Hi, the student robotics club needs its big robot for this season's table contest. Just one. It drives on a flat painted table, indoors, carries our little tracked robot out and lets it roll off the front. First-years will build and mend it in our own workshop on ordinary machines. I want them to be able to see and reach everything in it.

The rules fix a few things. The perimeter is 1,200 mm at most. A flat 80 x 80 mm plate, its top at 430 mm, carries the opponent's beacon (0.4 kg). The start is by pulling a 500 mm cord, and there must be an emergency stop button that cuts the drives. The opponent wears a reflector 80 mm wide that fills the height from 430 to 510 mm. I want its bearing at least eight times a second when it's 0.4 to 0.8 m away. We also need to spot obstacles behind us, and ahead to at least 70 degrees either side. The little robot weighs 0.8 kg and is 140 wide, 100 long and 120 mm high, with 12 mm under its belly. We can still bolt things to it. The big one has to know whether it's aboard.

Fully loaded it should do 0.6 m/s, get there in about half a second, and turn on the spot. Run it on 12 V, with eight 90-second matches on a charge. Keep it under 2.5 kg without the little robot and the beacon. People will pick it up by the top with everything on board, and they'll be plugging and unplugging leads all day, so allow 30 N of thumb on any plug.

# The design

**What the table and the rules settle**

I reckon on 2.2 kg for the robot, so 3.4 kg with the companion and the beacon, or 33 N. Three loads follow. Someone lifts all 33 N by the top plate. Someone pushes a plug with 30 N. And someone nudges the top: with the mass centre about 100 mm ahead of a rear axle and a support 240 mm ahead of it, the robot tips forward at 33 × 140 / 430 = 11 N, so the tower never sees a larger forward push.

**A rear axle and an empty nose**

Turning on the spot means two driven wheels. An axle in the middle needs a caster at each end, and four contacts on a stiff frame can take the load off a wheel. It also puts the motors where the companion wants to be. I put the axle at the rear, with one 12 mm ball 240 mm ahead. Three points always touch, and the nose is free for the bay.

The two gearmotors lie in line, tail to tail. Each drive runs from 5 mm off the centreline to the hub's end at 144 mm. The base is 296 mm wide and 296 mm long, with notches for the wheels and chamfered front corners.

A 540-size motor with 50:1 gears turns a 50 mm wheel at about 267 rpm, which is 0.70 m/s. Each motor is held to 2.7 A, which gives 14.2 mN m, or 0.44 N m at the wheel with the gears at 62%. Reaching 0.6 m/s in half a second is 1.2 m/s². Moving the robot takes only 1.6 mN m at each motor, but spinning up its own rotor takes about 8, by my estimate of its inertia. The sum, near 10 mN m, fits. A higher ratio would make the rotor's share worse.

The wheel sits 17 mm outside the gearbox bush. Even 20 N on one wheel gives 340 N mm and under 20 MPa in the 6 mm shaft. A turned aluminium hub stops on the shaft's circlip and has an M4 set screw on the flat. An M8 nut clamps a turned acetal rim to it, and a 2 mm pin carries torque across: 0.44 N m at 8.5 mm is 52 N.

**Sticks instead of decks**

The base is 4 mm MDF and weighs about 235 g. Stacked decks of that size would weigh as much each and hide the wiring. Two pine cross rails, 300 x 13 x 13 mm, weigh about 50 g together and leave everything in view. So I build up with battens: a sill, two posts and a rail each side, cross rails over them, two long runners, and four tower posts up to a deck at 321 mm. Members can saw a new stick in minutes.

Each dowelled lap has one blind 4 mm dowel to place it while the glue sets. When the robot hangs from its top, each cross rail takes 8 N at each runner, 94 mm in from the side rail. That is 750 N mm, or about 3 MPa at the dowel hole, and pine stands some ten times that.

For one robot no mould or die makes sense. Battens are crosscut and drilled in a jig; MDF and plywood plates are routed. Two small brackets are sawn from 30 x 30 x 2 mm aluminium angle and drilled.

**Looking out from under our own beacon plate**

The opponent's reflector is at 430 mm or higher, but the top of our robot has to stay clear for the beacon. The scanner must sit under the plate and look up. A hobby servo sweeping a sensor through 160 degrees at 500 degrees a second needs 0.32 s a pass: three looks a second, not eight. A sensor spinning all the way round needs slip rings. So the sensor stands still, looks up through a 16 mm hole, and a mirror turns above it.

A 60 mm computer fan turns the mirror at 600 rpm. At 0.8 m the beam sweeps 50 m/s and stays 1.6 ms on an 80 mm reflector; the sensor answers in 0.5 ms. At the fan's full 3,000 rpm it would have only 0.3 ms. The mirror leans 41.5 degrees from upright, so the beam leaves at 392 mm and rises 7 degrees. Its middle is at 441 mm at 0.4 m and 490 mm at 0.8 m. A level beam would pass under every reflector.

The mast is three plywood plates on M3 pillars. Nuts under the lower pillars shift the top plate about 3 mm either way, which takes out errors in the glued frame. The bare thread there is the mast's thin spot: 11 N over four bolts, times half of the 46 mm from the deck's nuts to the middle plate, is 63 N mm and about 47 MPa, where even soft screw steel yields at 240.

**The bay, the cord and the sonars**

The companion backs against a pine stop 113 mm behind the front edge. An arm on its back reaches over the stop to a lever switch. Headroom is 153 mm. The caster's back stands 9 mm proud of the bay's floor, so the belly clears it by 3 mm.

The cord pulls a wooden key from a tunnel. A parallel key would jam under a slanted pull. Mine tapers from 17 to 8 mm in width, so 10 mm of draw adds 1 mm of play a side. Its sloping top holds the start button in, and two magnets keep it home.

One sonar is fixed at the rear. The other turns 80 degrees each way on a small servo. Its few grams need about 1 mN m, and the servo holds 50.

**Power, leads and order of work**

A 12 V, 2 Ah NiMH pack lies on hook-and-loop tape ahead of the motors, with the main board on a shelf above it. A push of 30 N on either motor plug would pry at the shelf's front bearer, so a brass post carries the rear: 30 × 71 / 63 = 34 N. Sockets that could damage the electronics if swapped differ in length, pitch or coding. The leads of the fan and its index sensor drop through 10 mm holes in the middle plate and the deck, and the front sonar's leads have a slack loop.

Drives and caster go on first, then the battery, shelf, main board, bay and start block while all is open. The side frames, rails, tower and sonars follow, and the mast goes on last, built on the bench. The battery comes out through the left side frame.

**Against the brief**

- Perimeter: met, about 1,080 mm round a taut string (nose 188, chamfers 79 each, sides about 260 and 265, tail 206), sensor lead included.
- Beacon plate: met, 80 x 80 mm at 430 mm, set with the nuts.
- Speed: met, 0.70 m/s. Half a second to 0.6 m/s: met on paper, to be tested.
- Turning on the spot: met, as each wheel has its own gearmotor, driven both ways.
- 12 V and eight matches: met. At the 6.2 A maximum they take 1.24 of the pack's 2 Ah.
- Mass: about 2.2 kg by estimate, to be weighed.
- Opponent's bearing: missed behind the pillars. Elsewhere ten a second, and the heights fit, but detection is to be tested. Each pillar shades about 8 degrees, and at 0.8 m the reflector spans only 5.7, so it can vanish behind one. The lead bundle shades a strip too. Steel strips 1 mm thick, edge-on to the mirror, must replace the upper pillars: at 48 mm each shades 1.2 degrees and leaves 2.2 either side, or 0.6 ms. The leads must run behind one in single file. How the strips are fixed to the plates, and how the leads get there from the fan, has to be worked out; stiffness is to be tested, and so is detection past strips and leads, since the sensor needs 0.5 ms.
- Obstacles: the swing is met at 80 degrees; what the sonars pick up from 239 mm (front) and 224 mm (rear) above the floor is to be tested, low obstacles above all.
- Companion fit and sensing: met, once it has its arm. Standing in the middle, it passes the start block by 75 − 70 = 5 mm. Its length of 100 mm fits the 113, its height of 120 fits the 153, and the nose's bend of nearly 2 mm still leaves about 1 mm under its belly.
- Carrying the companion out: the way off the front is open, over an 8 mm step. In a match only its own tracks hold it when the robot brakes. Both the braking and the roll-off are to be tested with it aboard.
- Cord start: met; the pull is to be tested.
- Lifting by the top: the cross rails carry it by the sum above; the glued laps and the 3 mm deck are to be tested at four times the full weight, 132 N, as carrying handles are. Nothing else keeps the companion in the open bay, so a 20 mm hook-and-loop strap closes it for carrying. It takes about 300 mm from one front side post round the companion's nose to the other, and at 600 mm long it has plenty left to wrap both posts. It belongs to the robot's kit and comes off before the start. The lift is to be tested with it on.
- Plug force: the supports are there; board flex is to be tested.
- Seeing and reaching everything: met. There are no covers. The frame is glued up over the main board, whose screws need an angled key under the rails, so four M3 bolts with nuts hold the sills to the base. With those out and seven plugs pulled from the main board, the whole frame lifts off for repairs. Wood screws would wear out their holes in the pine.
- Building and mending in the club's workshop: met. Sawing, drilling, routing and turning make all our own pieces. Brackets of bent sheet would need a laser cutter and a brake, so ours are sawn from bought angle. The bare circuit boards are bought in, which saves etching them.
- Emergency stop button: met. The toggle on the shelf's left edge cuts the drives, but it is no button, and it ends 56 mm inside the base's edge, where it is hard to hit in a hurry. So a red latching button stands on the left end of the deck, 341 mm up and clear of the mast's plates, in series with the toggle. It lies 13 mm inside the line from wheel to caster, so a push straight down doesn't tip the robot. The toggle's two-way plug can trade places with the bay switch's and then stops nothing. The button's plug has six ways, with its leads on the end poles: no shorter plug goes onto its header, and on a shorter header it closes no circuit.

The base is thin at the nose. About 7 N net at the caster bends it nearly 2 mm between the sills, out of 4 mm of floor clearance, and the caster's body clears the floor by only 2.5 mm. This robot wants a flat table.

**Still open**

The model below doesn't have the mast strips or the carrying strap yet. They hold up its release, and so does the lift test.

design.py (build123d, millimetres) builds the pieces and their assembly, and ends with product, the parts list, where each made piece names the folder of its shop programs. Its other words: bodies: what moves as one, the first standing still; joins: how the copies of a body hold; joints: a tree, each at 0 in the pose drawn; holds_by: the pair that keeps a setting, or hand, or load; stops: copies that meet at the end of a range; couples: gears, screws, belts and cables; followers: pushed along until they touch; rolls: how it runs on the floor; cables: drawn only; order: each copy with the way it comes from, and how far; show: about six seconds of the product at work; comes_out: pulls right out; slack: loose by nature, but captive; along: threaded on before the wire is fixed; carries: the load of its use; yearly: how many are made in a year; spec: the ratings, loads, sizes and flows of such a product; drives: what moves each axis; tools: tool points with their payload. Part 1 of 3:

FILE: design.py
"""Gousse: a wooden two-wheel contest robot with a beacon tower. X runs along the axle, Y forward, Z up."""

import math
from typing import NamedTuple

from build123d import *


# ---------------------------------------------------------------- stock and holes
BATTEN, STRIP = 13, 10  # planed pine
THIN, THICK = 3, 4  # plywood and MDF
DOWEL_D, DOWEL_L, DOWEL_PLAY = 4, 12, 0.05  # one blind dowel in each glued lap
PEG_D, PEG_L, PEG_HOLE, PEG_SUNK = 2, 8, 2.05, 2  # steel pins that place the mast's glued pieces, blind in the plates
M2_CLEAR, M3_CLEAR, WOOD_CLEAR = 2.2, 3.4, 2.8
M2_SINK, M3_SINK, WOOD_SINK = 4.5, 6.8, 5.1
PILOT = 1.7
POINT = 118  # drill point

# ---------------------------------------------------------------- base
BASE_Z, BASE_TOP = 4, 8
BASE_HALF, BASE_REAR, BASE_FRONT, NOSE_HALF = 148, -37, 259, 94
NOTCH_X, NOTCH_Y = 103, 31
CASTER_Y, CASTER_BALL, CASTER_BODY, CASTER_FLANGE, CASTER_HOLES = 240, 12, 15, 32, 25  # ball and screws

# ---------------------------------------------------------------- side frames
SIDE_Y, SILL_L, SIDE_POST_PITCH, SILL_BOLT_PITCH = 116, 170, 134, 150
SILL_X = BASE_HALF - BATTEN / 2
SILL_Z = BASE_TOP + BATTEN / 2
SIDE_LAP_X = BASE_HALF - BATTEN
SIDE_POST_L = 156
SIDE_POST_Z = BASE_TOP + SIDE_POST_L / 2
SIDE_POST_YS = (SIDE_Y - SIDE_POST_PITCH / 2, SIDE_Y + SIDE_POST_PITCH / 2)
RAIL_W, RAIL_L, RAIL_TOP = 12, 160, 161
RAIL_X, RAIL_Z = SIDE_LAP_X + RAIL_W / 2, RAIL_TOP - STRIP / 2

# ---------------------------------------------------------------- cross rails, runners and tower
CROSS_L, CROSS_YS = 300, (62.5, 162.5)
CROSS_TOP = RAIL_TOP + BATTEN
RUNNER_X, RUNNER_REAR, RUNNER_L = 46.5, -28, 255
RUNNER_Y, RUNNER_Z, RUNNER_TOP = RUNNER_REAR + RUNNER_L / 2, CROSS_TOP + BATTEN / 2, CROSS_TOP + BATTEN
TOWER_X, TOWER_YS = RUNNER_X + BATTEN, (CROSS_YS[0] + BATTEN, CROSS_YS[1] - BATTEN)
TOWER_L, DECK_Z = 176, 321
TOWER_Z = DECK_Z - TOWER_L / 2
CLEAT_L, CLEAT_Y = 88, sum(TOWER_YS) / 2
CLEAT_X, CLEAT_Z = TOWER_X + (BATTEN + STRIP) / 2, DECK_Z - STRIP / 2
TIE_L, TIE_YS = 2 * RUNNER_X + BATTEN, (RUNNER_REAR + STRIP / 2, 183)
TIE_Z, TIE_TOP = RUNNER_TOP + STRIP / 2, RUNNER_TOP + STRIP

# ---------------------------------------------------------------- sonars
SERVO_X, SERVO_Y = -4, 211  # middle of the case
SERVO_L, SERVO_W, SERVO_LUGS, SERVO_LUG_T = 22.5, 12, 28, 2.5  # SG90
SERVO_BELOW, SERVO_ABOVE, SERVO_BOSS, SERVO_SHAFT_X, SERVO_OUTLET_Z = 16, 6.5, 10.5, -5.5, -11.5
SPLINE_D, SPLINE_L, SPLINES = 4.8, 3.2, 20
HORN_D, HORN_GAP, HORN_SEAT, HORN_TOP, HORN_ARM_W, HORN_ARM_T = 7, 0.7, 4, 4.9, 3.9, 1.4  # the servo's own horn; heights from its boss
HORN_PLAY, HORN_ACCESS = 0.1, 4.5
SPINE_X, OUTRIGGER_X = SERVO_X + 11.5 + STRIP / 2, SERVO_X - 11.5 - STRIP / 2
NUT_SLOT_W, NUT_SLOT_L, NUT_SLOT_DEPTH = 4.1, 6, 3  # holds an M2 nut by its flats, above the servo's lead
SPINE_FRONT, OUTRIGGER_L = 217, 58
SPINE_L = SPINE_FRONT - RUNNER_REAR
SPINE_Y, OUTRIGGER_Y = SPINE_FRONT - SPINE_L / 2, SPINE_FRONT - OUTRIGGER_L / 2
SPINE_Z, SPINE_TOP = TIE_TOP + STRIP / 2, TIE_TOP + STRIP
SWIVEL_X, SWIVEL_ANGLE, SWIVEL_RANGE = SERVO_X + SERVO_SHAFT_X, 39, 80
BOSS_TOP = SPINE_TOP + SERVO_BOSS
FRONT_POST_L, FRONT_POST_FOOT, FRONT_SONAR_Z = 31, BOSS_TOP + HORN_TOP - HORN_ARM_T, 239
FRONT_POST_Z = FRONT_POST_FOOT + FRONT_POST_L / 2
REAR_POST_L, REAR_SONAR_Z = 40, 224
REAR_POST = Vector(SPINE_X + STRIP, TIE_YS[0] + STRIP, TIE_TOP + REAR_POST_L / 2)
SONAR_L, SONAR_H, SONAR_HOLE_X, SONAR_HOLE_Z = 43, 20, 18.5, 7  # Devantech SRF05
SONAR_CAN_D, SONAR_CAN_H, SONAR_CAN_PITCH, SONAR_STAND = 16, 13, 22, 3
SONAR_HEADER_X, SONAR_PINS = 5, ("5 V", "echo", "trigger", "mode", "0 V")

# ---------------------------------------------------------------- mast
MAST_Y, MAST_PLATE, PILLAR_PITCH, DECK_L = 107, 80, 68, 152
TOP = 430
UPPER_PILLAR, LOWER_PILLAR = 50, 35
TOP_Z = TOP - THICK
MIDDLE_TOP = TOP_Z - UPPER_PILLAR
MIDDLE_Z = MIDDLE_TOP - THICK
BEAM_HOLE, LEAD_HOLE, LEAD_AT = 16, 10, (24, -27)  # the leads are threaded through before their plugs go on
FAN, FAN_T, FAN_HOLES, FAN_HUB, FAN_PROUD = 60, 10, 50, 28, 1  # 60 x 10 computer fan
FAN_BORE, FAN_SCREW, FAN_SCREW_L, FAN_CLEAR, FAN_SINK = 4.3, 5, 12, 5.2, 7.1  # standard fan screws cut their thread in its corner holes
ARM_L, ARM_W, ARM_SCREWS, ARM_ANGLE, ARM_Z = 48, 14, 38, 128, 403
HUB_SEAT_D, HUB_SEAT_DEPTH = FAN_HUB + 0.1, 1  # centres the rotor bar on the fan's hub
BAR_TOP = TOP_Z - FAN_T - FAN_PROUD + HUB_SEAT_DEPTH
WEDGE_W, WEDGE_H, WEDGE_L, MIRROR_L, MIRROR_T = 18, 18, 11, 22, 1.5
BEAM_RISE = 7  # from 392 high, the beam's middle meets a beacon (430 to 510) between 0.3 and 1 m
MIRROR_LEAN = 45 - BEAM_RISE / 2  # from upright
WEDGE_PEG_XS = (-7, 1)
SLUG_D, SLUG_X = 5, 13  # brass, flush in the arm, to balance the block
EYE_L, EYE_W, EYE_H, EYE_HOLES = 31, 11, 20, 25.4
EYE_CLEAT_L, EYE_CLEAT_X, EYE_Z = 44, -2, MIDDLE_Z - STRIP / 2
EYE_CLEAT_Y, EYE_PEG_XS = MAST_Y - (EYE_W + STRIP) / 2, (-19, 5)
INDEX_AT, INDEX_T = Vector(15, MAST_Y - FAN / 2, TOP_Z), 6
INDEX_BOSS, INDEX_HOLE = 3, 3.1  # its boss and the fan's side place it
ESTOP_X, ESTOP_BUSH, ESTOP_END, ESTOP_TAGS, ESTOP_TRAVEL = -54, 16, -32, 4, 4  # stop button on the deck's left end, clear of the mast's plates

# ---------------------------------------------------------------- drives: MFA 919D gearmotor, measured from the motor's face
WHEEL_D, WHEEL_W, RIM_D, RIM_X, TYRE_STRETCH = 50, 19, 38, 115, 1
AXLE_Z, SHAFT_DROP, MOTOR_X = WHEEL_D / 2, 6, 76
MOTOR_Z = AXLE_Z + SHAFT_DROP
CAN_D, CAN_L, CAN_WALL, BAND_D, BAND_L, CAP_PROUD = 35.8, 50, 1, 38, 31, 2
BAND_SEAM, BAND_SEAM_ANGLE, BAND_HOLE, BAND_HOLE_Z = 1.5, -10, 2.5, -16
ROTOR_SHAFT, ROTOR_D, STACK = 3.2, 23, (-30, -8)  # three-pole armature
COVER_D, COVER_END, COVER_WALL = 39, 30, 1.2
GEAR_PLATE_D, GEAR_ROOM, GEAR_PIN = COVER_D - 2 * COVER_WALL, (3, 25), 2
PILLAR_ANGLES, PILLAR_R, PILLAR_D = (60, 195, 320), 15.5, 3.5
PINION, SHIFT, BACKLASH = 12, 0.3, 0.04
STAGES = ((0.4, 30), (0.4, 30), (0.4, 32), (0.5, 36))  # module and wheel teeth, 50:1 in all
WHEEL_SPANS = ((4, 7), (8.5, 11.5), (13, 16.5), (18, 24))
SHAFT_D, SHAFT_FLAT, SHAFT_END = 6, 2.5, 46
FOOT_T, FOOT_L, FOOT_W, FOOT_HOLE_ZS, FOOT_HOLE_PITCH = 1, 47, 48, (-5, -42), 40
TAB_X, TAB_END = 14, -58
ENCODER_D, ENCODER_END = 21, -71
COLLAR_D, COLLAR_L, SPIGOT_D, HUB_BORE_L, HUB_THREAD, HUB_L = 22, 7, 10, 16, 8, 36
RIM_W, RIM_LIP, RIM_LIP_W, PIN_R, PIN_D, PIN_L = 18, 0.8, 1.5, 8.5, 2, 8
WASHER_D, WASHER_T, LEAD_IN, HUB_CENTRE_D = 18, 3, 0.5, 3.5
SADDLE_X, SADDLE_T, SADDLE_W, SADDLE_LOW, SADDLE_TOP, SADDLE_SEAT = 27, 12, 32, 13, 22, CAN_D + 0.2
SHIM, SHIM_AT = (26, 10, 10), (-66, -16)

# ---------------------------------------------------------------- battery, shelf and boards
PACK_L, PACK_W, PACK_H, PACK_CAP, PACK_AT, PAD_T = 184, 47, 24, 8, (-7, 49), 2
PACK_SKIN, PACK_LAP = 0.3, 4  # the sleeve is shrunk over the end caps
CELL_D, CELL_L = 22.6, 34  # ten 4/5 sub-C cells
XT30, XT30_PITCH, XT30_BACKS, XT30_NOSE, XT30_AT = (5.2, 10.2), 5, (-6, 10), 6, (101, 49, 50)  # the pack's plug
LEG_X, LEG_Y, SHELF_TOP = 58.5, 95.5, 77
LEG_L = SHELF_TOP - BASE_TOP
BEARER_Y, BEARER_Z, FOOT_STRIP_Z = LEG_Y - (BATTEN + STRIP) / 2, SHELF_TOP - THICK - STRIP / 2, BASE_TOP + STRIP / 2
SHELF_L, SHELF_REAR, SHELF_FRONT = 148, -1, LEG_Y - BATTEN / 2
SHELF_SCREW_XS = (-42, 0, 42)
SHELF_POST = (18, 21)  # carries the shelf's rear edge when a plug is pushed in
PANEL_L, PANEL_H, TOGGLE_BUSH, TOGGLE_Z, BLOCK_H = 60, 26, 6, 89, 19
PANEL_X, PANEL_Y, PANEL_Z = -SHELF_L / 2, SHELF_REAR + PANEL_L / 2, SHELF_TOP - THICK + PANEL_H / 2
BLOCKS = [(PANEL_X + STRIP / 2, PANEL_Y + s * (PANEL_L - STRIP) / 2) for s in (-1, 1)]
PCB_T, PCB_HOLE, BOARD_SPACER, NYLON_SPACER = 1.6, 3.2, 30, 8
MAIN_SIZE, MAIN_AT = (150, 72), Vector(2, 40, SHELF_TOP + BOARD_SPACER)
MAIN_HOLES = ((-57, 5), (-57, 31), (15, -3), (15, 31), (68, -5), (68, 31))
SMALL_SIZE, SMALL_AT = (54, 58), Vector(119, 125, RAIL_TOP + NYLON_SPACER)
SMALL_HOLE_YS = (SMALL_AT.Y - 24, SMALL_AT.Y + 24)
BOARD_BEARER_L, BOARD_BEARER_X, BOARD_BEARER_Y = 120, 2 * SMALL_AT.X - RAIL_X, sum(CROSS_YS) / 2  # under the sensor board's inner edge
SMALL_HOLES = [(x - SMALL_AT.X, y - SMALL_AT.Y) for x in (BOARD_BEARER_X, RAIL_X) for y in SMALL_HOLE_YS]
POWER_PITCH, POWER_PLUG_TOP, SIGNAL_PITCH, SIGNAL_BASE, SIGNAL_PLUG_TOP = 5.08, 21, 2.54, 3.2, 16
POWER_KINDS = {"Power": (POWER_PITCH, (1,)), "Motor": (POWER_PITCH, (0,)), "Spare": (POWER_PITCH, range(6)), "Link": (3.81, ())}
# A signal plug fits only a header of its own length: 2 ways carry no supply, 3 and 4 ways 5 V, and 5 ways 12 V
# The stop button alone has 6 ways, with its leads on the end poles


class Port(NamedTuple):
    """A keyed socket on a board: its middle, its poles, and its kind if it is a power socket and no signal header."""

    u: float
    v: float
    poles: int
    power: str = ""
    turn: float = 0
    plugged: bool = True

    @property
    def pitch(self):
        return POWER_KINDS[self.power][0] if self.power else SIGNAL_PITCH


MAIN_PORTS = {
    "spare power": Port(-68, 21, 2, "Spare", 90, False),
    "tools": Port(-68, -12, 6, "Spare", 90, False),
    "battery": Port(24, -27, 2, "Power"),
    "link power": Port(38, -27, 2, "Link"),
    "left motor": Port(52, -27, 2, "Motor"),
    "right motor": Port(66, -27, 2, "Motor"),
    "fan": Port(-24, 30, 5),
    "index": Port(-12, 30, 3),
    "bay": Port(-2, 30, 2),
    "front sonar": Port(-16, -19, 3),
    "rear sonar": Port(-5, -19, 3),
    "left encoder": Port(40, 21, 4),
    "right encoder": Port(55, 21, 4),
    "link": Port(35, 30, 2),
    "start": Port(45, 30, 2),
    "switch": Port(25, 30, 2),
    "stop": Port(-43, 30, 6),
}
SMALL_PORTS = {
    "supply": Port(8, -13, 2, "Link"),
    "signals": Port(-9, -23, 2),
    "beacon": Port(18, 0, 5),
    "servo": Port(8, 24, 3),
}

# ---------------------------------------------------------------- bay
STOP_L, STOP_H, STOP_Y, STOP_SCREW_X = 76, 26, 139.5, 20
BAY_PLATE_L, BAY_PLATE_H, BAY_PLATE_Y = 70, 49, 92  # Y is its front face
ANGLE_X, ANGLE_W, ANGLE_LEG, ANGLE_T, ANGLE_HOLE, ANGLE_SPARE_HOLE, ANGLE_END_R = 24.5, 15, 30, 2, 22.5, 10, 2  # sawn from bought 30 x 30 x 2 angle
BAY_SWITCH, BAY_SWITCH_HOLES, BAY_SWITCH_Z = (30, 12, 33), (24, 27), 38
LEVER_PIVOT, LEVER_L, LEVER_FLARE, LEVER_FLARE_W = (7, 11), 39, (7, 24), 18  # an arm on the companion's back reaches over the stop and presses the lever

# ---------------------------------------------------------------- start block
START_X, START_W, START_REAR, START_FRONT = 94, 38, 101, 174
GUIDE_XS = (START_X - (START_W - STRIP) / 2, START_X + (START_W - STRIP) / 2)
SOLE_TOP = BASE_TOP + THIN
GUIDE_TOP = SOLE_TOP + BATTEN
KEY_W, KEY_H, KEY_L = 17, 12, 42
KEY_NOSE_W, KEY_NOSE_H, KEY_CHIN, KEY_CHIN_ANGLE = 8, 5, 3.5, 60  # a short wedge, which finds the mouth and follows a slanted cord out
KEY_NOSE_Y = START_FRONT - KEY_L
KEY_SLOPE = (KEY_H - KEY_NOSE_H) / KEY_L
GUIDE_Y, REAR_GUIDE_L, KEY_STOP_L, KEY_STOP_SCREW_Y = START_FRONT - KEY_L / 2, 21, 64, 116
KEY_STOP_Y = KEY_NOSE_Y - KEY_STOP_L / 2
MAGNET_D, MAGNET_H, MAGNET_HOLE, MAGNET_GAP = 4, 3, 4.1, 0.3  # one in the key and one in the sole: the key comes out at 3 to 5 N
KEY_MAGNET_Y, MAGNET_LEAD = 22, 1.5  # from the nose; the sole's lies further in and draws the key onto its stop
SOLE_MAGNET_Y = KEY_NOSE_Y + KEY_MAGNET_Y - MAGNET_LEAD
KEY_EYE_Z, KEY_EYE_WIRE, KEY_EYE_D, KEY_EYE_L, KEY_EYE_PILOT = 7, 2, 7, 10, 1.3  # screw eye for the cord and two fingers
KEY_EYE_OUT = (KEY_EYE_D + KEY_EYE_WIRE) / 2 + 0.5
BRIDGE_L, BRIDGE_YS = 34, (START_REAR + REAR_GUIDE_L - STRIP / 2, 165)
BUTTON_PLATE_L, BUTTON_Y, BUTTON_BUSH, BUTTON_BUSH_L, PLUNGER_D = 26, 140, 5, 6, 3

# ---------------------------------------------------------------- directions
UP, DOWN, RIGHT, LEFT, FRONT, REAR = (0, 0, 1), (0, 0, -1), (1, 0, 0), (-1, 0, 0), (0, 1, 0), (0, -1, 0)
SIDES = (-1, 1)
ON_FLOOR = (Align.CENTER, Align.CENTER, Align.MIN)
HANGING = (Align.CENTER, Align.CENTER, Align.MAX)


def facing(at, way):
    """A place whose Z points the given way; its Y is up where Z is level."""
    across = RIGHT if way[2] else Vector(UP).cross(Vector(way))
    return Location(Plane(origin=at, x_dir=across, z_dir=way))


def square(pitch):
    return [(sx * pitch / 2, sy * pitch / 2) for sx in SIDES for sy in SIDES]


# ================================================================ battens
class Bore(NamedTuple):
    """A drilled hole: the face it enters, its place on that face from the batten's middle, and its depth (none: through)."""

    face: tuple
    at: tuple
    d: float
    depth: float | None


class Batten(NamedTuple):
    size: tuple
    bores: list = []

    def mouth(self, bore):
        return tuple(f * s / 2 if f else a for f, s, a in zip(bore.face, self.size, bore.at))

    def depth(self, bore):
        return bore.depth or sum(abs(f) * s for f, s in zip(bore.face, self.size))


def dowel_hole(face, x=0, y=0, z=0):
    return Bore(face, (x, y, z), DOWEL_D, DOWEL_L / 2 + 0.3)


def pilot_hole(face, depth, x=0, y=0, z=0, d=PILOT):
    return Bore(face, (x, y, z), d, depth)


def peg_hole(face, sunk=PEG_L - PEG_SUNK, x=0, y=0, z=0):
    return Bore(face, (x, y, z), PEG_HOLE, sunk + 0.3)


def board_pilots(middle):
    return [pilot_hole(UP, 7, y=y - middle, d=2) for y in SMALL_HOLE_YS]


def bolt_hole(face, x=0, y=0, z=0, d=M3_CLEAR):
    return Bore(face, (x, y, z), d, None)


def drill(face, mouth, d, depth):
    """Sinks a blind hole, with the drill's point, in the piece being built."""
    point = d / 2 / math.tan(math.radians(POINT / 2))
    add(facing(mouth, face) * Solid.make_cylinder(d / 2, depth, Plane((0, 0, -depth))), mode=Mode.SUBTRACT)
    add(facing(mouth, face) * Solid.make_cone(0, d / 2, point, Plane((0, 0, -depth - point))), mode=Mode.SUBTRACT)


def batten(spec):
    with BuildPart() as part:
        Box(*spec.size)
        for bore in spec.bores:
            drill(bore.face, spec.mouth(bore), bore.d, spec.depth(bore))
    return part.part


def rail_bores(inside):
    return [dowel_hole(inside, y=y - SIDE_Y) for y in SIDE_POST_YS] + [dowel_hole(UP, y=y - SIDE_Y) for y in CROSS_YS]


def runner_bores(outside):
    return [dowel_hole(face, y=y - RUNNER_Y) for face, ys in ((DOWN, CROSS_YS), (outside, TOWER_YS), (UP, TIE_YS)) for y in ys]


TIE_BORES = [dowel_hole(DOWN, x=s * RUNNER_X) for s in SIDES] + [dowel_hole(UP, x=SPINE_X)]
SILL = Batten((BATTEN, SILL_L, BATTEN), [dowel_hole(RIGHT, y=y - SIDE_Y) for y in SIDE_POST_YS] + [bolt_hole(DOWN, y=s * SILL_BOLT_PITCH / 2) for s in SIDES])
SIDE_POST = Batten((BATTEN, BATTEN, SIDE_POST_L), [dowel_hole(LEFT, z=z - SIDE_POST_Z) for z in (SILL_Z, RAIL_Z)])
LEFT_RAIL = Batten((RAIL_W, RAIL_L, STRIP), rail_bores(RIGHT))
RIGHT_RAIL = Batten((RAIL_W, RAIL_L, STRIP), rail_bores(LEFT) + board_pilots(SIDE_Y))
BOARD_BEARER = Batten((STRIP, BOARD_BEARER_L, STRIP), [dowel_hole(UP, y=y - BOARD_BEARER_Y) for y in CROSS_YS] + board_pilots(BOARD_BEARER_Y))
CROSS_RAIL = Batten((CROSS_L, BATTEN, BATTEN), [dowel_hole(face, x=s * x) for face, x in ((DOWN, RAIL_X), (UP, RUNNER_X)) for s in SIDES] + [dowel_hole(DOWN, x=BOARD_BEARER_X)])
LEFT_RUNNER = Batten((BATTEN, RUNNER_L, BATTEN), runner_bores(LEFT))
RIGHT_RUNNER = Batten((BATTEN, RUNNER_L, BATTEN), runner_bores(RIGHT))
TOWER_POST = Batten((BATTEN, BATTEN, TOWER_L), [dowel_hole(RIGHT, z=RUNNER_Z - TOWER_Z), dowel_hole(LEFT, z=CLEAT_Z - TOWER_Z)])
DECK_CLEAT = Batten((STRIP, CLEAT_L, STRIP), [dowel_hole(RIGHT, y=y - CLEAT_Y) for y in TOWER_YS] + [peg_hole(UP)])
REAR_TIE = Batten((TIE_L, STRIP, STRIP), TIE_BORES)
FRONT_TIE = Batten((TIE_L, STRIP, STRIP), TIE_BORES + [dowel_hole(UP, x=OUTRIGGER_X)])
SPINE = Batten((STRIP, SPINE_L, STRIP), [dowel_hole(DOWN, y=y - SPINE_Y) for y in TIE_YS] + [dowel_hole(RIGHT, y=REAR_POST.Y - SPINE_Y), bolt_hole(UP, x=SERVO_X + SERVO_LUGS / 2 - SPINE_X, y=SERVO_Y - SPINE_Y, d=M2_CLEAR)])
OUTRIGGER = Batten((STRIP, OUTRIGGER_L, STRIP), [dowel_hole(DOWN, y=TIE_YS[1] - OUTRIGGER_Y), bolt_hole(UP, x=SERVO_X - SERVO_LUGS / 2 - OUTRIGGER_X, y=SERVO_Y - OUTRIGGER_Y, d=M2_CLEAR)])
FRONT_SONAR_POST = Batten((STRIP, STRIP, FRONT_POST_L), [bolt_hole(UP, d=HORN_ACCESS), bolt_hole(FRONT, z=FRONT_SONAR_Z + SONAR_HOLE_Z - FRONT_POST_Z)])
REAR_SONAR_POST = Batten((STRIP, STRIP, REAR_POST_L), [dowel_hole(LEFT, z=SPINE_Z - REAR_POST.Z), bolt_hole(REAR, z=REAR_SONAR_Z + SONAR_HOLE_Z - REAR_POST.Z)])
SENSOR_CLEAT = Batten((EYE_CLEAT_L, STRIP, STRIP), [bolt_hole(FRONT, x=s * EYE_HOLES / 2 - EYE_CLEAT_X) for s in SIDES] + [peg_hole(UP, x=x - EYE_CLEAT_X) for x in EYE_PEG_XS])
SHELF_LEG = Batten((BATTEN, BATTEN, LEG_L), [dowel_hole(REAR, z=z - BASE_TOP - LEG_L / 2) for z in (FOOT_STRIP_Z, BEARER_Z)])
SHELF_BEARER = Batten((SHELF_L, STRIP, STRIP), [dowel_hole(FRONT, x=s * LEG_X) for s in SIDES] + [pilot_hole(UP, 6.5, x=x) for x in SHELF_SCREW_XS])
PANEL_BLOCK = Batten((STRIP, STRIP, BLOCK_H), [pilot_hole(DOWN, 10, d=1.5)])
BAY_STOP = Batten((STOP_L, BATTEN, STOP_H), [pilot_hole(DOWN, 13, x=s * STOP_SCREW_X) for s in SIDES])
KEY_GUIDE = Batten((STRIP, KEY_L, BATTEN), [pilot_hole(DOWN, 9.5)])
REAR_GUIDE = Batten((STRIP, REAR_GUIDE_L, BATTEN))
KEY_STOP = Batten((KEY_W, KEY_STOP_L, KEY_H), [pilot_hole(DOWN, 9.5, y=KEY_STOP_SCREW_Y - KEY_STOP_Y)])
KEY_BRIDGE = Batten((BRIDGE_L, STRIP, STRIP))
KEY_HOLES = [(DOWN, (0, KEY_MAGNET_Y, 0), MAGNET_HOLE, MAGNET_H + MAGNET_GAP), (FRONT, (0, KEY_L, KEY_EYE_Z), KEY_EYE_PILOT, KEY_EYE_L + 0.5)]
WEDGE_HOLES = [(UP, (x, 0, WEDGE_H / 2), PEG_HOLE, PEG_L - THICK + 0.3) for x in WEDGE_PEG_XS]
INDEX_SOCKET = (DOWN, (INDEX_AT.X, INDEX_AT.Y - INDEX_T / 2 - MAST_Y, 0), INDEX_HOLE, PEG_SUNK)


def make_sill():
    return batten(SILL)


def make_side_post():
    return batten(SIDE_POST)


def make_left_rail():
    return batten(LEFT_RAIL)


def make_right_rail():
    return batten(RIGHT_RAIL)


def make_board_bearer():
    return batten(BOARD_BEARER)


def make_cross_rail():
    return batten(CROSS_RAIL)


def make_left_runner():
    return batten(LEFT_RUNNER)


def make_right_runner():
    return batten(RIGHT_RUNNER)


def make_tower_post():
    return batten(TOWER_POST)


def make_deck_cleat():
    return batten(DECK_CLEAT)


def make_rear_tie():
    return batten(REAR_TIE)


def make_front_tie():
    return batten(FRONT_TIE)


def servo_bearer(spec, inside, middle):
    """A batten beside the servo, with a nut slot under the lug that opens toward the case."""
    with BuildPart() as part:
        add(batten(spec))
        with BuildSketch(Plane.XY.offset(-STRIP / 2)):
            with Locations((inside * STRIP / 2, SERVO_Y - middle)):
                SlotOverall(2 * NUT_SLOT_L, NUT_SLOT_W)
        extrude(amount=NUT_SLOT_DEPTH, mode=Mode.SUBTRACT)
    return part.part


def make_spine():
    return servo_bearer(SPINE, -1, SPINE_Y)


def make_outrigger():
    return servo_bearer(OUTRIGGER, 1, OUTRIGGER_Y)


def make_front_sonar_post():
    """Its foot is housed over the servo's horn, and a driver reaches the horn's screw down its bore."""
    with BuildPart() as part:
        add(batten(FRONT_SONAR_POST))
        with BuildSketch(Plane.XY.offset(-FRONT_POST_L / 2)):
            Circle((HORN_D + HORN_PLAY) / 2)
            Rectangle(STRIP, HORN_ARM_W + HORN_PLAY)
        extrude(amount=HORN_ARM_T, mode=Mode.SUBTRACT)
    return part.part


def make_rear_sonar_post():
    return batten(REAR_SONAR_POST)


def make_sensor_cleat():
    return batten(SENSOR_CLEAT)


def make_shelf_leg():
    return batten(SHELF_LEG)


def make_shelf_bearer():
    return batten(SHELF_BEARER)


def make_panel_block():
    return batten(PANEL_BLOCK)


def make_bay_stop():
    return batten(BAY_STOP)


def make_key_guide():
    return batten(KEY_GUIDE)


def make_rear_guide():
    return batten(REAR_GUIDE)


def make_key_stop():
    return batten(KEY_STOP)


def make_key_bridge():
    return batten(KEY_BRIDGE)


def key_plan():
    with BuildSketch() as plan:
        Polygon((-KEY_NOSE_W / 2, 0), (KEY_NOSE_W / 2, 0), (KEY_W / 2, KEY_L), (-KEY_W / 2, KEY_L), align=None)
    return plan.sketch


def make_start_key():
    """The origin lies under its nose. Its sloping top lifts the start button, and its chin rides up onto the sole."""
    with BuildPart() as part:
        extrude(key_plan(), KEY_H)
        with BuildSketch(Plane.YZ):
            Polygon((0, KEY_CHIN), (KEY_CHIN * math.tan(math.radians(KEY_CHIN_ANGLE)), 0), (KEY_L, 0), (KEY_L, KEY_H), (0, KEY_NOSE_H), align=None)
        extrude(amount=KEY_W, both=True, mode=Mode.INTERSECT)
        for hole in KEY_HOLES:
            drill(*hole)
    return part.part


def make_mirror_block():
    """The origin is the middle of the slanted face, which looks along +X and down."""
    run = WEDGE_H / 2 * math.tan(math.radians(MIRROR_LEAN))
    with BuildPart() as part:
        with BuildSketch(Plane.XZ):
            Polygon((-WEDGE_L, -WEDGE_H / 2), (-run, -WEDGE_H / 2), (run, WEDGE_H / 2), (-WEDGE_L, WEDGE_H / 2), align=None)
        extrude(amount=WEDGE_W / 2, both=True)
        for hole in WEDGE_HOLES:
            drill(*hole)
    return part.part


def make_balance_slug():
    with BuildPart() as part:
        Cylinder(SLUG_D / 2, THICK)
    return part.part


def make_motor_shim():
    length, width, height = SHIM
    with BuildPart() as part:
        with BuildSketch():
            Polygon((0, 0), (length, 0), (length, height), (0, height / 2), align=None)
        extrude(amount=width)
    return part.part


# ================================================================ plates
ROUTER_R = 2.5  # inside corners
FOOT_BOLTS = [(s * (MOTOR_X + z), t * FOOT_HOLE_PITCH / 2) for s in SIDES for z in FOOT_HOLE_ZS for t in SIDES]
SILL_BOLTS = [(s * SILL_X, SIDE_Y + t * SILL_BOLT_PITCH / 2) for s in SIDES for t in SIDES]
CASTER_SCREWS = [(s * CASTER_HOLES / 2, CASTER_Y) for s in SIDES]
ANGLE_BOLTS = [(s * ANGLE_X, BAY_PLATE_Y + ANGLE_HOLE) for s in SIDES]
SHELF_SCREWS = [(x, BEARER_Y) for x in SHELF_SCREW_XS]
STOP_SCREWS = [(s * STOP_SCREW_X, STOP_Y) for s in SIDES]
GUIDE_SCREWS = [(x, GUIDE_Y) for x in GUIDE_XS] + [(START_X, KEY_STOP_SCREW_Y)]
DECK_PEGS = [(s * CLEAT_X, CLEAT_Y) for s in SIDES]
EYE_PEGS = [(x, EYE_CLEAT_Y) for x in EYE_PEG_XS]
BOARD_POSTS = [(MAIN_AT.X + u, MAIN_AT.Y + v) for u, v in MAIN_HOLES]
PILLARS = [(x, MAST_Y + y) for x, y in square(PILLAR_PITCH)]
BAY_SWITCH_BOLTS = [(sx * BAY_SWITCH_HOLES[0] / 2, BAY_SWITCH_Z + sz * BAY_SWITCH_HOLES[1] / 2) for sx in SIDES for sz in SIDES]


def make_base_plate():
    half = [(NOTCH_X, BASE_REAR), (NOTCH_X, NOTCH_Y), (BASE_HALF, NOTCH_Y), (BASE_HALF, SIDE_Y + SILL_L / 2), (NOSE_HALF, BASE_FRONT)]
    with BuildPart() as part:
        with BuildSketch() as outline:
            Polygon(*half, *[(-x, y) for x, y in reversed(half)], align=None)
            fillet([v for v in outline.vertices() if math.isclose(abs(v.X), NOTCH_X) and math.isclose(v.Y, NOTCH_Y)], ROUTER_R)
        extrude(amount=THICK)
        with Locations((0, CASTER_Y)):
            Hole((CASTER_BODY + 0.5) / 2)
        # All screws enter from below and lie flush with the underside
        with Locations(*[facing((x, y, 0), DOWN) for x, y in FOOT_BOLTS + SILL_BOLTS + CASTER_SCREWS + ANGLE_BOLTS + [SHELF_POST]]):
            CounterSinkHole(M3_CLEAR / 2, M3_SINK / 2, counter_sink_angle=90)
        with Locations(*[facing((x, y, 0), DOWN) for x, y in SHELF_SCREWS + STOP_SCREWS + GUIDE_SCREWS]):
            CounterSinkHole(WOOD_CLEAR / 2, WOOD_SINK / 2, counter_sink_angle=90)
    return part.part


def make_shelf():
    with BuildPart() as part:
        with BuildSketch():
            with Locations((0, SHELF_REAR)):
                Rectangle(SHELF_L, SHELF_FRONT - SHELF_REAR, align=(Align.CENTER, Align.MIN))
        extrude(amount=THICK)
        with Locations(*BOARD_POSTS, SHELF_POST):
            Hole(M3_CLEAR / 2)
        with Locations(*BLOCKS):
            Hole(WOOD_CLEAR / 2)
        with Locations(*[(x, y, THICK) for x, y in SHELF_SCREWS]):
            CounterSinkHole(WOOD_CLEAR / 2, WOOD_SINK / 2, counter_sink_angle=90)
    return part.part


def make_switch_panel():
    with BuildPart() as part:
        Box(PANEL_L, PANEL_H, THIN, align=ON_FLOOR)
        with Locations((0, TOGGLE_Z - PANEL_Z)):
            Hole((TOGGLE_BUSH + 0.2) / 2)
    return part.part


def make_deck():
    with BuildPart() as part:
        Box(DECK_L, MAST_PLATE, THIN, align=ON_FLOOR)
        with Locations(*square(PILLAR_PITCH)):
            Hole(M3_CLEAR / 2)
        with Locations(LEAD_AT):
            Hole(LEAD_HOLE / 2)
        with Locations((ESTOP_X, 0)):
            Hole((ESTOP_BUSH + 0.2) / 2)
        with Locations(*[(x, y - MAST_Y) for x, y in DECK_PEGS]):
            Hole(PEG_HOLE / 2, PEG_SUNK)
    return part.part


def make_middle_plate():
    with BuildPart() as part:
        Box(MAST_PLATE, MAST_PLATE, THICK, align=ON_FLOOR)
        Hole(BEAM_HOLE / 2)
        with Locations(*square(PILLAR_PITCH)):
            Hole(M3_CLEAR / 2)
        with Locations(LEAD_AT):
            Hole(LEAD_HOLE / 2)
        with Locations(*[(x, y - MAST_Y) for x, y in EYE_PEGS]):
            Hole(PEG_HOLE / 2, PEG_SUNK)
    return part.part


def make_top_plate():
    """The contest's beacon plate, 80 x 80; all screw heads lie flush."""
    with BuildPart() as part:
        Box(MAST_PLATE, MAST_PLATE, THICK, align=ON_FLOOR)
        for pitch, clear, sink in ((PILLAR_PITCH, M3_CLEAR, M3_SINK), (FAN_HOLES, FAN_CLEAR, FAN_SINK)):
            with Locations(*[(x, y, THICK) for x, y in square(pitch)]):
                CounterSinkHole(clear / 2, sink / 2, counter_sink_angle=90)
        drill(*INDEX_SOCKET)
    return part.part


def make_rotor_bar():
    with BuildPart() as part:
        Box(ARM_L, ARM_W, THICK, align=ON_FLOOR)
        with Locations((0, 0, THICK)):
            Hole(HUB_SEAT_D / 2, HUB_SEAT_DEPTH)
        with Locations(*[(s * ARM_SCREWS / 2, 0, THICK) for s in SIDES]):
            CounterSinkHole(M2_CLEAR / 2, M2_SINK / 2, counter_sink_angle=90)
    return part.part


def make_mirror_arm():
    with BuildPart() as part:
        Box(ARM_L, ARM_W, THICK, align=ON_FLOOR)
        with Locations(*[(s * ARM_SCREWS / 2, 0) for s in SIDES]):
            Hole(M2_CLEAR / 2)
        with Locations(*[(x, 0) for x in WEDGE_PEG_XS]):
            Hole(PEG_HOLE / 2)
        with Locations((SLUG_X, 0)):
            Hole((SLUG_D + 0.1) / 2)
    return part.part


def make_bay_plate():
    """Y is the height above the base."""
    with BuildPart() as part:
        Box(BAY_PLATE_L, BAY_PLATE_H, THIN, align=(Align.CENTER, Align.MIN, Align.MIN))
        with Locations(*[(s * ANGLE_X, ANGLE_HOLE) for s in SIDES]):
            Hole(M3_CLEAR / 2)
        with Locations(*[(x, z - BASE_TOP) for x, z in BAY_SWITCH_BOLTS]):
            Hole(M2_CLEAR / 2)
    return part.part


def make_key_sole():
    """The origin is the middle of its rear edge."""
    with BuildPart() as part:
        Box(START_W, START_FRONT - START_REAR, THIN, align=(Align.CENTER, Align.MIN, Align.MIN))
        with Locations(*[(x - START_X, y - START_REAR) for x, y in GUIDE_SCREWS]):
            Hole(WOOD_CLEAR / 2)
        with Locations((0, SOLE_MAGNET_Y - START_REAR)):
            Hole(MAGNET_HOLE / 2)
    return part.part


def make_button_plate():
    """The origin is the middle of its rear edge."""
    with BuildPart() as part:
        Box(START_W, BUTTON_PLATE_L, THIN, align=(Align.CENTER, Align.MIN, Align.MIN))
        with Locations((0, BUTTON_Y - KEY_NOSE_Y)):
            Hole((BUTTON_BUSH + 0.1) / 2)
    return part.part


def make_lead_saddle():
    """Sits on the right motor's can, whose axis is the origin, and carries the leads over its tail."""
    with BuildPart() as part:
        with BuildSketch():
            with Locations((0, SADDLE_LOW)):
                Rectangle(SADDLE_W, SADDLE_TOP - SADDLE_LOW, align=(Align.CENTER, Align.MIN))
            Circle(SADDLE_SEAT / 2, mode=Mode.SUBTRACT)
        extrude(amount=SADDLE_T)
    return part.part


def make_angle_bracket():
    """The heel is the origin; the foot runs along +Y and the upright along +Z."""
    with BuildPart() as part:
        Box(ANGLE_W, ANGLE_LEG, ANGLE_LEG, align=(Align.CENTER, Align.MIN, Align.MIN))
        with Locations((0, ANGLE_T, ANGLE_T)):
            Box(ANGLE_W, ANGLE_LEG, ANGLE_LEG, align=(Align.CENTER, Align.MIN, Align.MIN), mode=Mode.SUBTRACT)
        fillet(part.edges().filter_by(Axis.Z).group_by(Axis.Y)[-1] + part.edges().filter_by(Axis.Y).group_by(Axis.Z)[-1], ANGLE_END_R)
        for out in (ANGLE_HOLE, ANGLE_SPARE_HOLE):
            with Locations((0, out, 0), facing((0, 0, out), FRONT)):
                Hole(M3_CLEAR / 2)
    return part.part


def make_main_board():
    with BuildPart() as part:
        Box(*MAIN_SIZE, PCB_T, align=ON_FLOOR)
        with Locations(*MAIN_HOLES):
            Hole(PCB_HOLE / 2)
    return part.part


def make_sensor_board():
    with BuildPart() as part:
        Box(*SMALL_SIZE, PCB_T, align=ON_FLOOR)
        with Locations(*SMALL_HOLES):
            Hole(PCB_HOLE / 2)
    return part.part


# ================================================================ wheels
def turned(*profile):
    """A round piece about Z from its (radius, z) outline."""
    with BuildPart() as part:
        with BuildSketch(Plane.XZ):
            Polygon(*profile, align=None)
        revolve(axis=Axis.Z)
    return part.part


def rod(d, z0, z1, x=0, y=0, mode=Mode.ADD):
    """Adds a cylinder along Z to the piece being built, or bores one."""
    add(Solid.make_cylinder(d / 2, z1 - z0, Plane((x, y, z0))), mode=mode)


def block(x0, x1, y0, y1, z0, z1, mode=Mode.ADD):
    add(Solid.make_box(x1 - x0, y1 - y0, z1 - z0, Plane((x0, y0, z0))), mode=mode)


SPIGOT_END = COLLAR_L + RIM_W - 0.5
SET_SCREW_D, SET_SCREW_L = 4, 8
SPIGOT_PLAY, HUB_BORE = 0.06, SHAFT_D
HUB_PROFILE = [  # from the thread's end to the collar's back
    (HUB_THREAD / 2 - 1, HUB_L), (HUB_THREAD / 2, HUB_L - 1), (HUB_THREAD / 2, SPIGOT_END),
    ((SPIGOT_D - SPIGOT_PLAY) / 2 - LEAD_IN, SPIGOT_END), ((SPIGOT_D - SPIGOT_PLAY) / 2, SPIGOT_END - LEAD_IN), ((SPIGOT_D - SPIGOT_PLAY) / 2, COLLAR_L),
    (COLLAR_D / 2 - LEAD_IN, COLLAR_L), (COLLAR_D / 2, COLLAR_L - LEAD_IN), (COLLAR_D / 2, LEAD_IN), (COLLAR_D / 2 - LEAD_IN, 0)]
RELIEF_D, RELIEF_W = 6.2, 2


def make_wheel_hub():
    """Reamed for the 6 mm output shaft; M4 set screw on its flat, M8 for the wheel nut, and a drive pin in the collar."""
    point = HUB_BORE / 2 / math.tan(math.radians(POINT / 2))
    with BuildPart() as part:
        add(turned((0, HUB_L - HUB_CENTRE_D / 2), (HUB_CENTRE_D / 2, HUB_L), *HUB_PROFILE, (HUB_BORE / 2 + LEAD_IN, 0), (HUB_BORE / 2, LEAD_IN), (HUB_BORE / 2, HUB_BORE_L), (0, HUB_BORE_L + point)))
        with BuildSketch(Plane.XY.offset(SPIGOT_END)):
            Circle(HUB_THREAD / 2)
            Circle(RELIEF_D / 2, mode=Mode.SUBTRACT)
        extrude(amount=RELIEF_W, mode=Mode.SUBTRACT)
        with Locations(Plane((0, COLLAR_D / 2, COLLAR_L / 2), z_dir=FRONT)):
            Hole(SET_SCREW_D / 2, COLLAR_D / 2)
        with Locations((0, -PIN_R)):
            Hole((PIN_D - 0.02) / 2)
    return part.part


RIM_PROFILE = [(RIM_D / 2 + RIM_LIP, RIM_W), (RIM_D / 2 + RIM_LIP, RIM_W - RIM_LIP_W), (RIM_D / 2, RIM_W - RIM_LIP_W), (RIM_D / 2, RIM_LIP_W), (RIM_D / 2 + RIM_LIP, RIM_LIP_W), (RIM_D / 2 + RIM_LIP, 0)]
PIN_SOCKET_D, PIN_SOCKET_L = 2.4, 5


def make_wheel_rim():
    """Two lips keep the tyre on."""
    with BuildPart() as part:
        add(turned((SPIGOT_D / 2, RIM_W), *RIM_PROFILE, (SPIGOT_D / 2 + LEAD_IN, 0), (SPIGOT_D / 2, LEAD_IN)))
        with Locations(facing((0, -PIN_R, 0), DOWN)):
            Hole(PIN_SOCKET_D / 2, PIN_SOCKET_L)
    return part.part


WASHER_BORE = 8.2


def make_wheel_washer():
    return turned((WASHER_BORE / 2, 0), (WASHER_D / 2, 0), (WASHER_D / 2, WASHER_T - LEAD_IN), (WASHER_D / 2 - LEAD_IN, WASHER_T), (WASHER_BORE / 2, WASHER_T))


def make_tyre():
    """Its bore is smaller than the rim, which it grips."""
    with BuildPart() as part:
        rod(WHEEL_D, (RIM_W - WHEEL_W) / 2, (RIM_W + WHEEL_W) / 2)
        fillet(part.edges().filter_by(GeomType.CIRCLE), 4.5)
        rod(RIM_D - TYRE_STRETCH, -1, RIM_W + 1, mode=Mode.SUBTRACT)
        for z0, z1 in ((-1, RIM_LIP_W), (RIM_W - RIM_LIP_W, RIM_W + 1)):
            rod(RIM_D + 2 * RIM_LIP - TYRE_STRETCH, z0, z1, mode=Mode.SUBTRACT)
    return part.part


# ================================================================ gearmotor: Z points out along the motor's axis from its face, Y up
def centre_distance(stage):
    return STAGES[stage][0] * (PINION + STAGES[stage][1]) / 2


def gear_axes():
    """Rotor, three cluster pins and output shaft."""
    output = Vector(0, -SHAFT_DROP)
    first = Vector(centre_distance(0), 0).rotate(Axis.Z, 150)
    third = output + Vector(centre_distance(3), 0).rotate(Axis.Z, 60)
    span, a, b = third - first, centre_distance(1), centre_distance(2)
    opening = math.degrees(math.acos((a * a + span.length**2 - b * b) / (2 * a * span.length)))
    return [Vector(0, 0), first, first + span.normalized().rotate(Axis.Z, opening) * a, third, output]


GEAR_AXES = gear_axes()


def gear_face(module, teeth, shift, phase=0.0):
    """Involute teeth of 20 degrees, one of them centred on the phase angle."""
    pressure, pitch = math.radians(20), module * teeth / 2
    base, tip, root = pitch * math.cos(pressure), pitch + module * (1 + shift), pitch - module * (1.25 - shift)
    involute = lambda r: math.tan(angle := math.acos(min(base / r, 1))) - angle
    half = lambda r: math.degrees((module * (math.pi / 2 + 2 * shift * math.tan(pressure)) - BACKLASH / 2) / (2 * pitch) + involute(pitch) - involute(r))
    spot = lambda r, tooth, side: Vector(r, 0).rotate(Axis.Z, phase + tooth * 360 / teeth + side * half(r))
    middle, edges = (max(base, root) + tip) / 2, []
    for k in range(teeth):
        edges += [Edge.make_three_point_arc(*(spot(r, k, -1) for r in (root, middle, tip))), Edge.make_line(spot(tip, k, -1), spot(tip, k, 1)),
                  Edge.make_three_point_arc(*(spot(r, k, 1) for r in (tip, middle, root))), Edge.make_line(spot(root, k, 1), spot(root, k + 1, -1))]
    return Face(Wire(edges))


def add_pinion(stage, z0, z1):
    extrude(Pos(0, 0, z0) * gear_face(STAGES[stage][0], PINION, SHIFT), z1 - z0, dir=UP)


def add_wheel(stage):
    (module, teeth), (z0, z1), line = STAGES[stage], WHEEL_SPANS[stage], GEAR_AXES[stage + 1] - GEAR_AXES[stage]
    angle = math.degrees(math.atan2(line.Y, line.X))
    extrude(Pos(0, 0, z0) * gear_face(module, teeth, -SHIFT, angle + 180 - (180 - PINION * angle) / teeth), z1 - z0, dir=UP)


def make_cluster_gear(stage):
    with BuildPart() as part:
        rod(3.4, GEAR_ROOM[0] + 0.1, GEAR_ROOM[1] - 0.1)
        add_wheel(stage)
        add_pinion(stage + 1, WHEEL_SPANS[stage][1], WHEEL_SPANS[stage + 1][1] + 0.5)
        Hole((GEAR_PIN + 0.05) / 2)
    return part.part


BUSH_D, OUTPUT_BUSH, ROTOR_BUSH_D, ROTOR_BUSH_L = 9, (24.1, 31), 7, 3


def make_output_shaft():
    with BuildPart() as part:
        rod(SHAFT_D - 0.04, WHEEL_SPANS[3][0], SHAFT_END)
        chamfer(part.edges().sort_by(Axis.Z)[-1], LEAD_IN)
        add_wheel(3)
        rod(BUSH_D - 1, OUTPUT_BUSH[1] + 0.1, OUTPUT_BUSH[1] + 1)  # circlip, which the hub stops on
        block(-SHAFT_D, SHAFT_D, SHAFT_FLAT, SHAFT_D, OUTPUT_BUSH[1] + 1, SHAFT_END, Mode.SUBTRACT)
    return part.part


def make_bush(outer, bore, length):
    return turned((bore / 2, 0), (outer / 2, 0), (outer / 2, length), (bore / 2, length))


def make_gearbox_frame():
    """Back plate with its three pillars and three gear pins."""
    with BuildPart() as part:
        rod(GEAR_PLATE_D, FOOT_T, GEAR_ROOM[0])
        rod(7, 0, GEAR_ROOM[0], mode=Mode.SUBTRACT)
        for angle in PILLAR_ANGLES:
            spot = Vector(PILLAR_R, 0).rotate(Axis.Z, angle)
            rod(PILLAR_D, *GEAR_ROOM, spot.X, spot.Y)
        for pin in GEAR_AXES[1:4]:
            rod(GEAR_PIN, GEAR_ROOM[0], GEAR_ROOM[1] + 2, pin.X, pin.Y)
    return part.part


def make_gearbox_lid():
    with BuildPart() as part:
        rod(GEAR_PLATE_D, GEAR_ROOM[1], COVER_END - COVER_WALL - 1)
        rod(BUSH_D + 4, GEAR_ROOM[1], COVER_END - COVER_WALL, 0, -SHAFT_DROP)
        rod(BUSH_D, 0, COVER_END, 0, -SHAFT_DROP, Mode.SUBTRACT)
        for pin in GEAR_AXES[1:4]:
            rod(GEAR_PIN, *(GEAR_ROOM[1], GEAR_ROOM[1] + 2), pin.X, pin.Y, Mode.SUBTRACT)
    return part.part


def make_gearbox_sleeve():
    with BuildPart() as part:
        rod(COVER_D, FOOT_T, COVER_END)
        fillet(part.edges().sort_by(Axis.Z)[-1], 2.5)
        rod(GEAR_PLATE_D, 0, COVER_END - COVER_WALL - 1, mode=Mode.SUBTRACT)
        rod(GEAR_PLATE_D - 3, 0, COVER_END - COVER_WALL, mode=Mode.SUBTRACT)
        rod(BUSH_D, 0, COVER_END, 0, -SHAFT_DROP, Mode.SUBTRACT)
    return part.part

def make_motor_foot():
    sole = BASE_TOP - MOTOR_Z
    with BuildPart() as part:
        with BuildSketch():
            Circle(BAND_D / 2)
            Rectangle(BAND_D, -sole, align=(Align.CENTER, Align.MAX))
            Circle(7 / 2, mode=Mode.SUBTRACT)
        extrude(amount=FOOT_T)
        with BuildSketch(Plane.XZ.offset(-sole)):
            with Locations((0, FOOT_T - FOOT_L / 2)):
                RectangleRounded(FOOT_W, FOOT_L, 2)
            with Locations(*[(t * FOOT_HOLE_PITCH / 2, z) for z in FOOT_HOLE_ZS for t in SIDES]):
                Circle(M3_CLEAR / 2, mode=Mode.SUBTRACT)
        extrude(amount=-FOOT_T)
    return part.part


def make_motor_can():
    """RE-540 can with two vents, and its flux band with a seam and a locating hole."""
    with BuildPart() as part:
        rod(BAND_D, -BAND_L, 0)
        with Locations(Rot(0, 0, BAND_SEAM_ANGLE)):
            Box(BAND_D, BAND_SEAM, BAND_L, align=(Align.MIN, Align.CENTER, Align.MAX), mode=Mode.SUBTRACT)
        with Locations(facing((-BAND_D / 2, 0, BAND_HOLE_Z), LEFT)):
            Hole(BAND_HOLE / 2, 2 * CAN_WALL)
        rod(CAN_D, -CAN_L, 0)
        rod(CAN_D - 2 * CAN_WALL, -CAN_L, -CAN_WALL, mode=Mode.SUBTRACT)
        rod(ROTOR_BUSH_D + 2, -ROTOR_BUSH_L, 0)
        rod(ROTOR_BUSH_D, -ROTOR_BUSH_L, 0, mode=Mode.SUBTRACT)
        with BuildSketch(Plane.YZ):
            with Locations((0, -BAND_L - 4)):
                SlotOverall(13, 5)
        extrude(amount=CAN_D, both=True, mode=Mode.SUBTRACT)
    return part.part


def make_motor_magnet():
    with BuildPart() as part:
        with BuildSketch(Plane.XZ):
            Polygon((ROTOR_D / 2 + 0.5, -BAND_L), (CAN_D / 2 - CAN_WALL, -BAND_L), (CAN_D / 2 - CAN_WALL, -6), (ROTOR_D / 2 + 0.5, -6), align=None)
        revolve(axis=Axis.Z, revolution_arc=130)
    return part.part


COMMUTATOR_D, COMMUTATOR, CAP_INSIDE, CAP_BOSS_D, CAP_BOSS_END = 7.6, (-47, -38), -48, 10, -55


def make_brush_cap():
    """End cap with two brush holders and two solder tags."""
    with BuildPart() as part:
        rod(CAN_D - 2 * CAN_WALL, -CAN_L - CAP_PROUD, CAP_INSIDE)
        rod(CAP_BOSS_D, CAP_BOSS_END, CAP_INSIDE)
        rod(ROTOR_BUSH_D, CAP_BOSS_END, CAP_INSIDE, mode=Mode.SUBTRACT)
        for s in SIDES:
            block(s * 11 - 2, s * 11 + 2, -3, 3, CAP_INSIDE, -40)
            block(s * TAB_X - 0.3, s * TAB_X + 0.3, -2, 2, TAB_END, CAP_INSIDE)
    return part.part


def make_brush():
    with BuildPart() as part:
        block(2, 9, -2, 2, -45.5, -41)
        rod(COMMUTATOR_D + 0.06, *COMMUTATOR, mode=Mode.SUBTRACT)
    return part.part


def make_armature():
    """Shaft, three-pole lamination stack, commutator and pinion."""
    with BuildPart() as part:
        with BuildSketch(Plane.XY.offset(STACK[0])):
            Circle(ROTOR_D / 2)
            Circle(ROTOR_D / 2 - 1.5, mode=Mode.SUBTRACT)
            with PolarLocations(ROTOR_D / 2, 3, 60):
                Rectangle(5, 2.5, mode=Mode.SUBTRACT)
            with PolarLocations(0, 3):
                Rectangle(ROTOR_D / 2 - 1, 3, align=(Align.MIN, Align.CENTER))
            Circle(3)
        extrude(amount=STACK[1] - STACK[0])
        rod(ROTOR_SHAFT - 0.04, ENCODER_END + 7, WHEEL_SPANS[0][0])
        rod(COMMUTATOR_D, *COMMUTATOR)
        rod(5.5, STACK[1], -ROTOR_BUSH_L - 0.1)
        rod(5.5, CAP_INSIDE + 0.1, COMMUTATOR[0])
        add_pinion(0, WHEEL_SPANS[0][0] - 0.5, WHEEL_SPANS[0][1] + 0.5)
    return part.part


def make_winding():
    with BuildPart() as part:
        with BuildSketch(Plane.YZ.offset(3.2)):
            with Locations((0, sum(STACK) / 2)):
                RectangleRounded(9, STACK[1] - STACK[0] + 6, 3)
                Rectangle(3, STACK[1] - STACK[0], mode=Mode.SUBTRACT)
        extrude(amount=5.5)
    return part.part


def make_suppressor():
    """A ceramic disc whose legs reach both solder tags."""
    z, reach = TAB_END + 3, math.degrees(math.asin(2 / TAB_X)) - 0.1
    with BuildPart() as part:
        with BuildSketch(Plane.XZ.rotated((0, 0, 180 + reach))):
            with Locations((TAB_X, z)):
                Circle(0.3)
        revolve(axis=Axis.Z, revolution_arc=180 - 2 * reach)
        rod(5, z - 1.2, z + 1.2, 0, -TAB_X)
    return part.part


def make_encoder_housing():
    """A cap with its Hall board, glued on the boss of the brush cap."""
    with BuildPart() as part:
        rod(ENCODER_D, ENCODER_END, -CAN_L - CAP_PROUD)
        fillet(part.edges().sort_by(Axis.Z)[0], 1)
        rod(ENCODER_D - 3, ENCODER_END + 4, CAP_BOSS_END - 1, mode=Mode.SUBTRACT)
        rod(CAP_BOSS_D + 0.1, CAP_BOSS_END - 1, -CAN_L, mode=Mode.SUBTRACT)
        block(-4, 4, ENCODER_D / 2 - 1, ENCODER_D / 2 + 1.5, ENCODER_END + 4, ENCODER_END + 13)
    return part.part


def make_encoder_disc():
    return make_bush(14, ROTOR_SHAFT - 0.07, 4)


# ================================================================ other bought units
def make_caster_housing():
    """Ball transfer unit; the origin is the ball's centre."""
    seat = BASE_TOP - CASTER_BALL / 2
    with BuildPart() as part:
        add(turned((0, -3.5), (CASTER_BODY / 2, -3.5), (CASTER_BODY / 2, seat), (CASTER_FLANGE / 2, seat), (CASTER_FLANGE / 2, seat + 2), (CASTER_FLANGE / 2 - 1, seat + 3),
                   (8, seat + 3), (7, seat + 7.5), (5, seat + 9), (2.5, seat + 9), (2.5, seat + 8), (0, seat + 8)))
        Sphere(CASTER_BALL / 2 + 0.04, mode=Mode.SUBTRACT)
        with Locations(*[(s * CASTER_HOLES / 2, 0) for s in SIDES]):
            Hole(3 / 2)
    return part.part


def make_caster_ball():
    with BuildPart() as part:
        Sphere(CASTER_BALL / 2)
    return part.part


def pack_skin():
    with BuildSketch() as skin:
        SlotOverall(PACK_W, PACK_H)
        SlotOverall(PACK_W - 2 * PACK_SKIN, PACK_H - 2 * PACK_SKIN, mode=Mode.SUBTRACT)
    return skin.sketch


def make_pack_sleeve():
    """Z runs along the pack; the sleeve dips where the cells meet."""
    with BuildPart() as part:
        with BuildSketch():
            SlotOverall(PACK_W, PACK_H)
            SlotOverall(PACK_W - PACK_H + CELL_D, CELL_D, mode=Mode.SUBTRACT)
        extrude(amount=PACK_L / 2 - PACK_CAP, both=True)
        extrude(pack_skin(), PACK_L / 2 - PACK_CAP + PACK_LAP, both=True)
        with BuildSketch(*[Plane.XY.offset((k + 0.5) * CELL_L) for k in range(-2, 2)]):
            add(pack_skin())
        extrude(amount=0.75, both=True, mode=Mode.SUBTRACT)
    return part.part


def make_pack_cap():
    with BuildPart() as part:
        with BuildSketch(Plane.XY.offset(PACK_L / 2 - PACK_CAP)):
            SlotOverall(PACK_W, PACK_H)
        extrude(amount=PACK_CAP)
        fillet(part.edges().group_by(Axis.Z)[-1], 2)
        extrude(pack_skin(), PACK_L / 2 - PACK_CAP + PACK_LAP, dir=UP, mode=Mode.SUBTRACT)
        with BuildSketch(Plane.XY.offset(PACK_L / 2 - PACK_CAP)):
            SlotOverall(PACK_W - PACK_H + CELL_D, CELL_D)
        extrude(amount=5 * CELL_L / 2 - PACK_L / 2 + PACK_CAP, mode=Mode.SUBTRACT)
        with BuildSketch(Plane.XY.offset(PACK_L / 2)):
            SlotOverall(PACK_W - 14, PACK_H - 14)
        extrude(amount=-1, mode=Mode.SUBTRACT)
    return part.part


def make_cell_stick():
    """Five cells welded end to end."""
    with BuildPart() as part:
        for k in range(-2, 3):
            rod(CELL_D, (k - 0.5) * CELL_L, (k + 0.5) * CELL_L - 1)
            rod(10, k * CELL_L, (k + 0.5) * CELL_L)
    return part.part


def xt30_nose():
    """Square at one end and round at the other, so that it goes in one way only."""
    with BuildSketch() as nose:
        Rectangle(XT30[0] - 1.4, XT30[1] - 1.4)
        fillet(nose.vertices().group_by(Axis.Y)[0], 1.8)
    return nose.sketch
